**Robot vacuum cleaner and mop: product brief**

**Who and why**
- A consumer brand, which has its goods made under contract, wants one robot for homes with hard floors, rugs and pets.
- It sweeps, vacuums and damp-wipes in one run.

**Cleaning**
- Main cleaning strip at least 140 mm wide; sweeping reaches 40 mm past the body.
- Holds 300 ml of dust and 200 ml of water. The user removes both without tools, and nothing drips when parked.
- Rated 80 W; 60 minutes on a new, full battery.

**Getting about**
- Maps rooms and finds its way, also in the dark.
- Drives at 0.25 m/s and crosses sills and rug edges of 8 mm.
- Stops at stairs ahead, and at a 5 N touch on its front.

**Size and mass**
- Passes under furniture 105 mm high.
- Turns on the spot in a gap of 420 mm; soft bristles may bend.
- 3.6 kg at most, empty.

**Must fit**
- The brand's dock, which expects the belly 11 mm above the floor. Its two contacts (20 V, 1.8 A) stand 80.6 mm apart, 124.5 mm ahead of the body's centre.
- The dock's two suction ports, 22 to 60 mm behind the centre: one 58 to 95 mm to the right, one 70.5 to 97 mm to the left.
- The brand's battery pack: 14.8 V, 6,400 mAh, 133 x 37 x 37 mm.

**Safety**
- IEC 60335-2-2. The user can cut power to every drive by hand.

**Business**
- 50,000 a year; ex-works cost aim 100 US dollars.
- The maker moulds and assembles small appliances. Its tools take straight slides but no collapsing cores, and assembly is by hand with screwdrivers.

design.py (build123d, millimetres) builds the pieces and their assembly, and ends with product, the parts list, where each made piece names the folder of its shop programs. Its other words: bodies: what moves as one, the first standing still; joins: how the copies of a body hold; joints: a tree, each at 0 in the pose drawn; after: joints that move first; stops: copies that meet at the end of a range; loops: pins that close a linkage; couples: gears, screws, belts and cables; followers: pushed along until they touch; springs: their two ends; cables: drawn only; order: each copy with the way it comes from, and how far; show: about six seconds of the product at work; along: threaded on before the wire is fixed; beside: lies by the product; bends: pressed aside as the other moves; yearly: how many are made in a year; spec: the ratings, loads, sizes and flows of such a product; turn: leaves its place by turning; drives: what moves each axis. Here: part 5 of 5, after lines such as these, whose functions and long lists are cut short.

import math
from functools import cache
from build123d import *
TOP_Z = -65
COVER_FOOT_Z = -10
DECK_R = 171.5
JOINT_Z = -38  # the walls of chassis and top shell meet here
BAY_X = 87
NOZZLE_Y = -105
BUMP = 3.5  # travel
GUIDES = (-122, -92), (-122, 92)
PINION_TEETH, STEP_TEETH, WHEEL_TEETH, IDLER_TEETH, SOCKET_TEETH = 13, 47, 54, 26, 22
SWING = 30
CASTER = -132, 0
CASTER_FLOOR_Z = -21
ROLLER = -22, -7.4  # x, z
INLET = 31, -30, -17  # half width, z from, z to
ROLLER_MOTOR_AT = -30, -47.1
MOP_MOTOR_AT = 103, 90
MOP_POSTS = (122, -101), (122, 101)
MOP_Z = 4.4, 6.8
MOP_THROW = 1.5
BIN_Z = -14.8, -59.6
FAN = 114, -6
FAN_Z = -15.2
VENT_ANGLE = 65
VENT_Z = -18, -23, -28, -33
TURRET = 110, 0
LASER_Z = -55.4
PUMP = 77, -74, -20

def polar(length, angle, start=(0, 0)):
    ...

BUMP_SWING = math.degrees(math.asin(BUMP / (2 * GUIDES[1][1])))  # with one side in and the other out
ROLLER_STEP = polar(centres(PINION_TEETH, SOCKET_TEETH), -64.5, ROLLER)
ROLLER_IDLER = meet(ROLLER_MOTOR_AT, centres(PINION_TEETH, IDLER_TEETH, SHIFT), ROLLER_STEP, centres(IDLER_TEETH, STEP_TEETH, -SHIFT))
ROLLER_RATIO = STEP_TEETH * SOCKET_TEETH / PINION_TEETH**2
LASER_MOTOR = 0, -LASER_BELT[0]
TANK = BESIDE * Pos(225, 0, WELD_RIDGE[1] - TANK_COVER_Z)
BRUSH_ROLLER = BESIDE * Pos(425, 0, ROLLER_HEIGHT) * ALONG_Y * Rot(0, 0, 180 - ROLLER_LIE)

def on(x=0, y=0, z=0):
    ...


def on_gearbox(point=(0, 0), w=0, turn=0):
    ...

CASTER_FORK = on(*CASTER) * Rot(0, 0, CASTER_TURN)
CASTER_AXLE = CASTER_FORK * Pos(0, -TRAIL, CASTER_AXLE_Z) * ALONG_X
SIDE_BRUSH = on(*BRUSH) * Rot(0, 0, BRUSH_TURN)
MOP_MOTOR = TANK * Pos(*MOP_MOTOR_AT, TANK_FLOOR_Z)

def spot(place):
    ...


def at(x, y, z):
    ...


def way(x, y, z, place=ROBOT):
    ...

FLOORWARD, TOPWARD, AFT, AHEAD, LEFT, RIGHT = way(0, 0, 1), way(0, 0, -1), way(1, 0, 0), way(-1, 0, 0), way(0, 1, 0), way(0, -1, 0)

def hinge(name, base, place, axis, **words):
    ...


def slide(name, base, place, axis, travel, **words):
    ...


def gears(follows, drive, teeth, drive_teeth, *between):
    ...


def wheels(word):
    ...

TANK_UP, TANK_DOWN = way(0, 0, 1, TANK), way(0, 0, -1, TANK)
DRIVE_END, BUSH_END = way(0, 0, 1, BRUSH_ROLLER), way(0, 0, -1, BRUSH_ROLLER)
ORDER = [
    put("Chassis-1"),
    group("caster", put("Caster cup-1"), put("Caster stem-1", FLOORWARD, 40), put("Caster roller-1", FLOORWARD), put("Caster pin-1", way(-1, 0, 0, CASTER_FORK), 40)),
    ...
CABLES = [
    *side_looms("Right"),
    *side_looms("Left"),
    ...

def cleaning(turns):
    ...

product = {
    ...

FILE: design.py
    "joints": [
        *wheels("joints"),
        hinge("caster swivel", "frame", on(*CASTER, CASTER_FLOOR_Z), FLOORWARD, holds_by="load"),
        hinge("caster roller", "caster swivel", CASTER_AXLE, way(1, 0, 0, CASTER_FORK)),
        hinge("roller", "frame", on_gearbox(ROLLER), LEFT),
        hinge("roller step gear", "frame", on_gearbox(ROLLER_STEP), LEFT),
        hinge("roller idler", "frame", on_gearbox(ROLLER_IDLER), LEFT),
        hinge("roller rotor", "frame", on_gearbox(ROLLER_MOTOR_AT), LEFT),
        hinge("side brush", "frame", SIDE_BRUSH, FLOORWARD, after={"right suspension": SWING}),  # with the wheel hanging, the bristles only bend past it
        hinge("fan", "frame", on(*FAN, FAN_Z), FLOORWARD),
        hinge("laser", "frame", on(*TURRET, LASER_Z), FLOORWARD),
        hinge("laser rotor", "frame", on(*TURRET, LASER_Z) * Pos(*LASER_MOTOR), FLOORWARD),
        {
            **slide("bumper", "frame", on(GUIDES[0][0], 0, COVER_FOOT_Z), AFT, {"slide": [0, BUMP], "turn": [-round(BUMP_SWING, 2), round(BUMP_SWING, 2)]}),
            "type": "turn-slide", "about": FLOORWARD, "after": {"bumper.slide": BUMP / 2},
        },
        slide("lid", "frame", on(0, 0, TOP_Z), TOPWARD, [0, 90], comes_out=True, lifted=True, holds_by=["Lid magnet-1", "Shell magnet-1"]),
        slide("bin", "frame", on(37, 0, BIN_Z[0]), TOPWARD, [0, 60], comes_out=True, lifted=True, holds_by=["Outlet gasket-1", "Fan duct-1"], after={"lid": 90}),
        hinge("mop cam", "frame", MOP_MOTOR, TANK_UP),
        slide("mop", "frame", TANK * Pos(*MOP_POSTS[0], MOP_Z[0]), way(0, 1, 0, TANK), [-MOP_THROW, MOP_THROW]),
        hinge("roller bush", "frame", BRUSH_ROLLER, DRIVE_END),  # fitted, the bush stands still and the roller turns
    ],
    "stops": [
        *wheels("stops"),
        *[{"joint": "bumper.slide", "at": end, "between": ["Bumper strip-1", "Chassis-1"]} for end in (0, BUMP)],
    ],
    "loops": [{
        "between": ["mop", "mop cam"], "type": "slot",
        "at": spot(TANK * Pos(*MOP_MOTOR_AT, MOP_Z[0]) * Pos(MOP_THROW, 0)), "axis": TANK_UP, "along": way(1, 0, 0, TANK),
    }],
    "couples": [
        *wheels("couples"),
        gears("roller step gear", "roller", PINION_TEETH, SOCKET_TEETH, "Roller step gear-1", "Drive socket-1"),
        gears("roller idler", "roller step gear", IDLER_TEETH, STEP_TEETH, "Idler gear-1", "Roller step gear-1"),
        gears("roller rotor", "roller idler", PINION_TEETH, IDLER_TEETH, "Roller pinion-1", "Idler gear-1"),
        {"follows": "laser rotor", "drive": "laser", "between": ["Laser pulley-1", "Laser head-1"], "belt": "Laser belt-1"},
    ],
    "followers": wheels("followers"),
    "springs": wheels("springs"),
    "bends": [["Bumper spring-1", "Bumper-1"]],
    "drives": [
        *wheels("drives"),
        {"joint": "roller", "by": ["Roller motor-1", "Roller motor shaft-1"], "rated": 0.04, "peak": 0.12, "speed": round(8000 * 6 / ROLLER_RATIO)},
        {"joint": "side brush", "by": ["Brush motor-1", "Brush shaft-1"], "rated": 0.03, "peak": 0.12, "speed": 1080},
        {"joint": "fan", "by": ["Fan-1", "Impeller-1"], "rated": 0.018, "peak": 0.03, "speed": 120000},
        {"joint": "laser", "by": ["Laser base-1", "Laser pulley-1"], "rated": 0.005, "peak": 0.015, "speed": 1980},
        {"joint": "mop cam", "by": ["Mop motor-1", "Mop motor shaft-1"], "rated": 0.03, "peak": 0.12, "speed": 1320},
    ],
    "cables": CABLES,
    "beside": ["Roller guard-1", "Guard lip-1", "Roller blade-1", "Tank cover-1"],
    "order": ORDER,
    "show": [
        {"move": {"right suspension": SWING, "left suspension": SWING}, "seconds": 0.8},
        {"move": {"right wheel": 360, "left wheel": 360, "caster roller": 720, **cleaning(2)}, "seconds": 2, "steady": True},
        {"move": {"bumper.slide": BUMP, **cleaning(2.5)}, "seconds": 0.5, "steady": True},
        {"move": {"bumper.slide": BUMP / 2, "bumper.turn": round(BUMP_SWING, 2), **cleaning(3)}, "seconds": 0.5, "steady": True},
        {"move": {"bumper.slide": 0, "bumper.turn": 0, "right wheel": 0, "left wheel": 720, "caster swivel": 180, **cleaning(4.5)}, "seconds": 1.5, "steady": True},
        {"move": {"right suspension": 0, "left suspension": 0, "caster swivel": 360}, "seconds": 0.8},
    ],
    "spec": {
        "grams": 3200,
        "volts": 14.8,
        "watts": 80,
        "flows": [
            {"of": "air", "in": at(2, 0, sum(INLET[1:]) / 2), "out": at(*polar(DECK_R + 1, VENT_ANGLE), VENT_Z[1])},  # from the roller through bin, filter, fan and foam to the grille
            {"of": "air", "in": at(PUMP[0], PUMP[1] - 24, PUMP[2]), "out": at(BAY_X + 8, NOZZLE_Y, JOINT_Z)},  # from the pump through hose and nozzle to the tank
        ],
    },
}
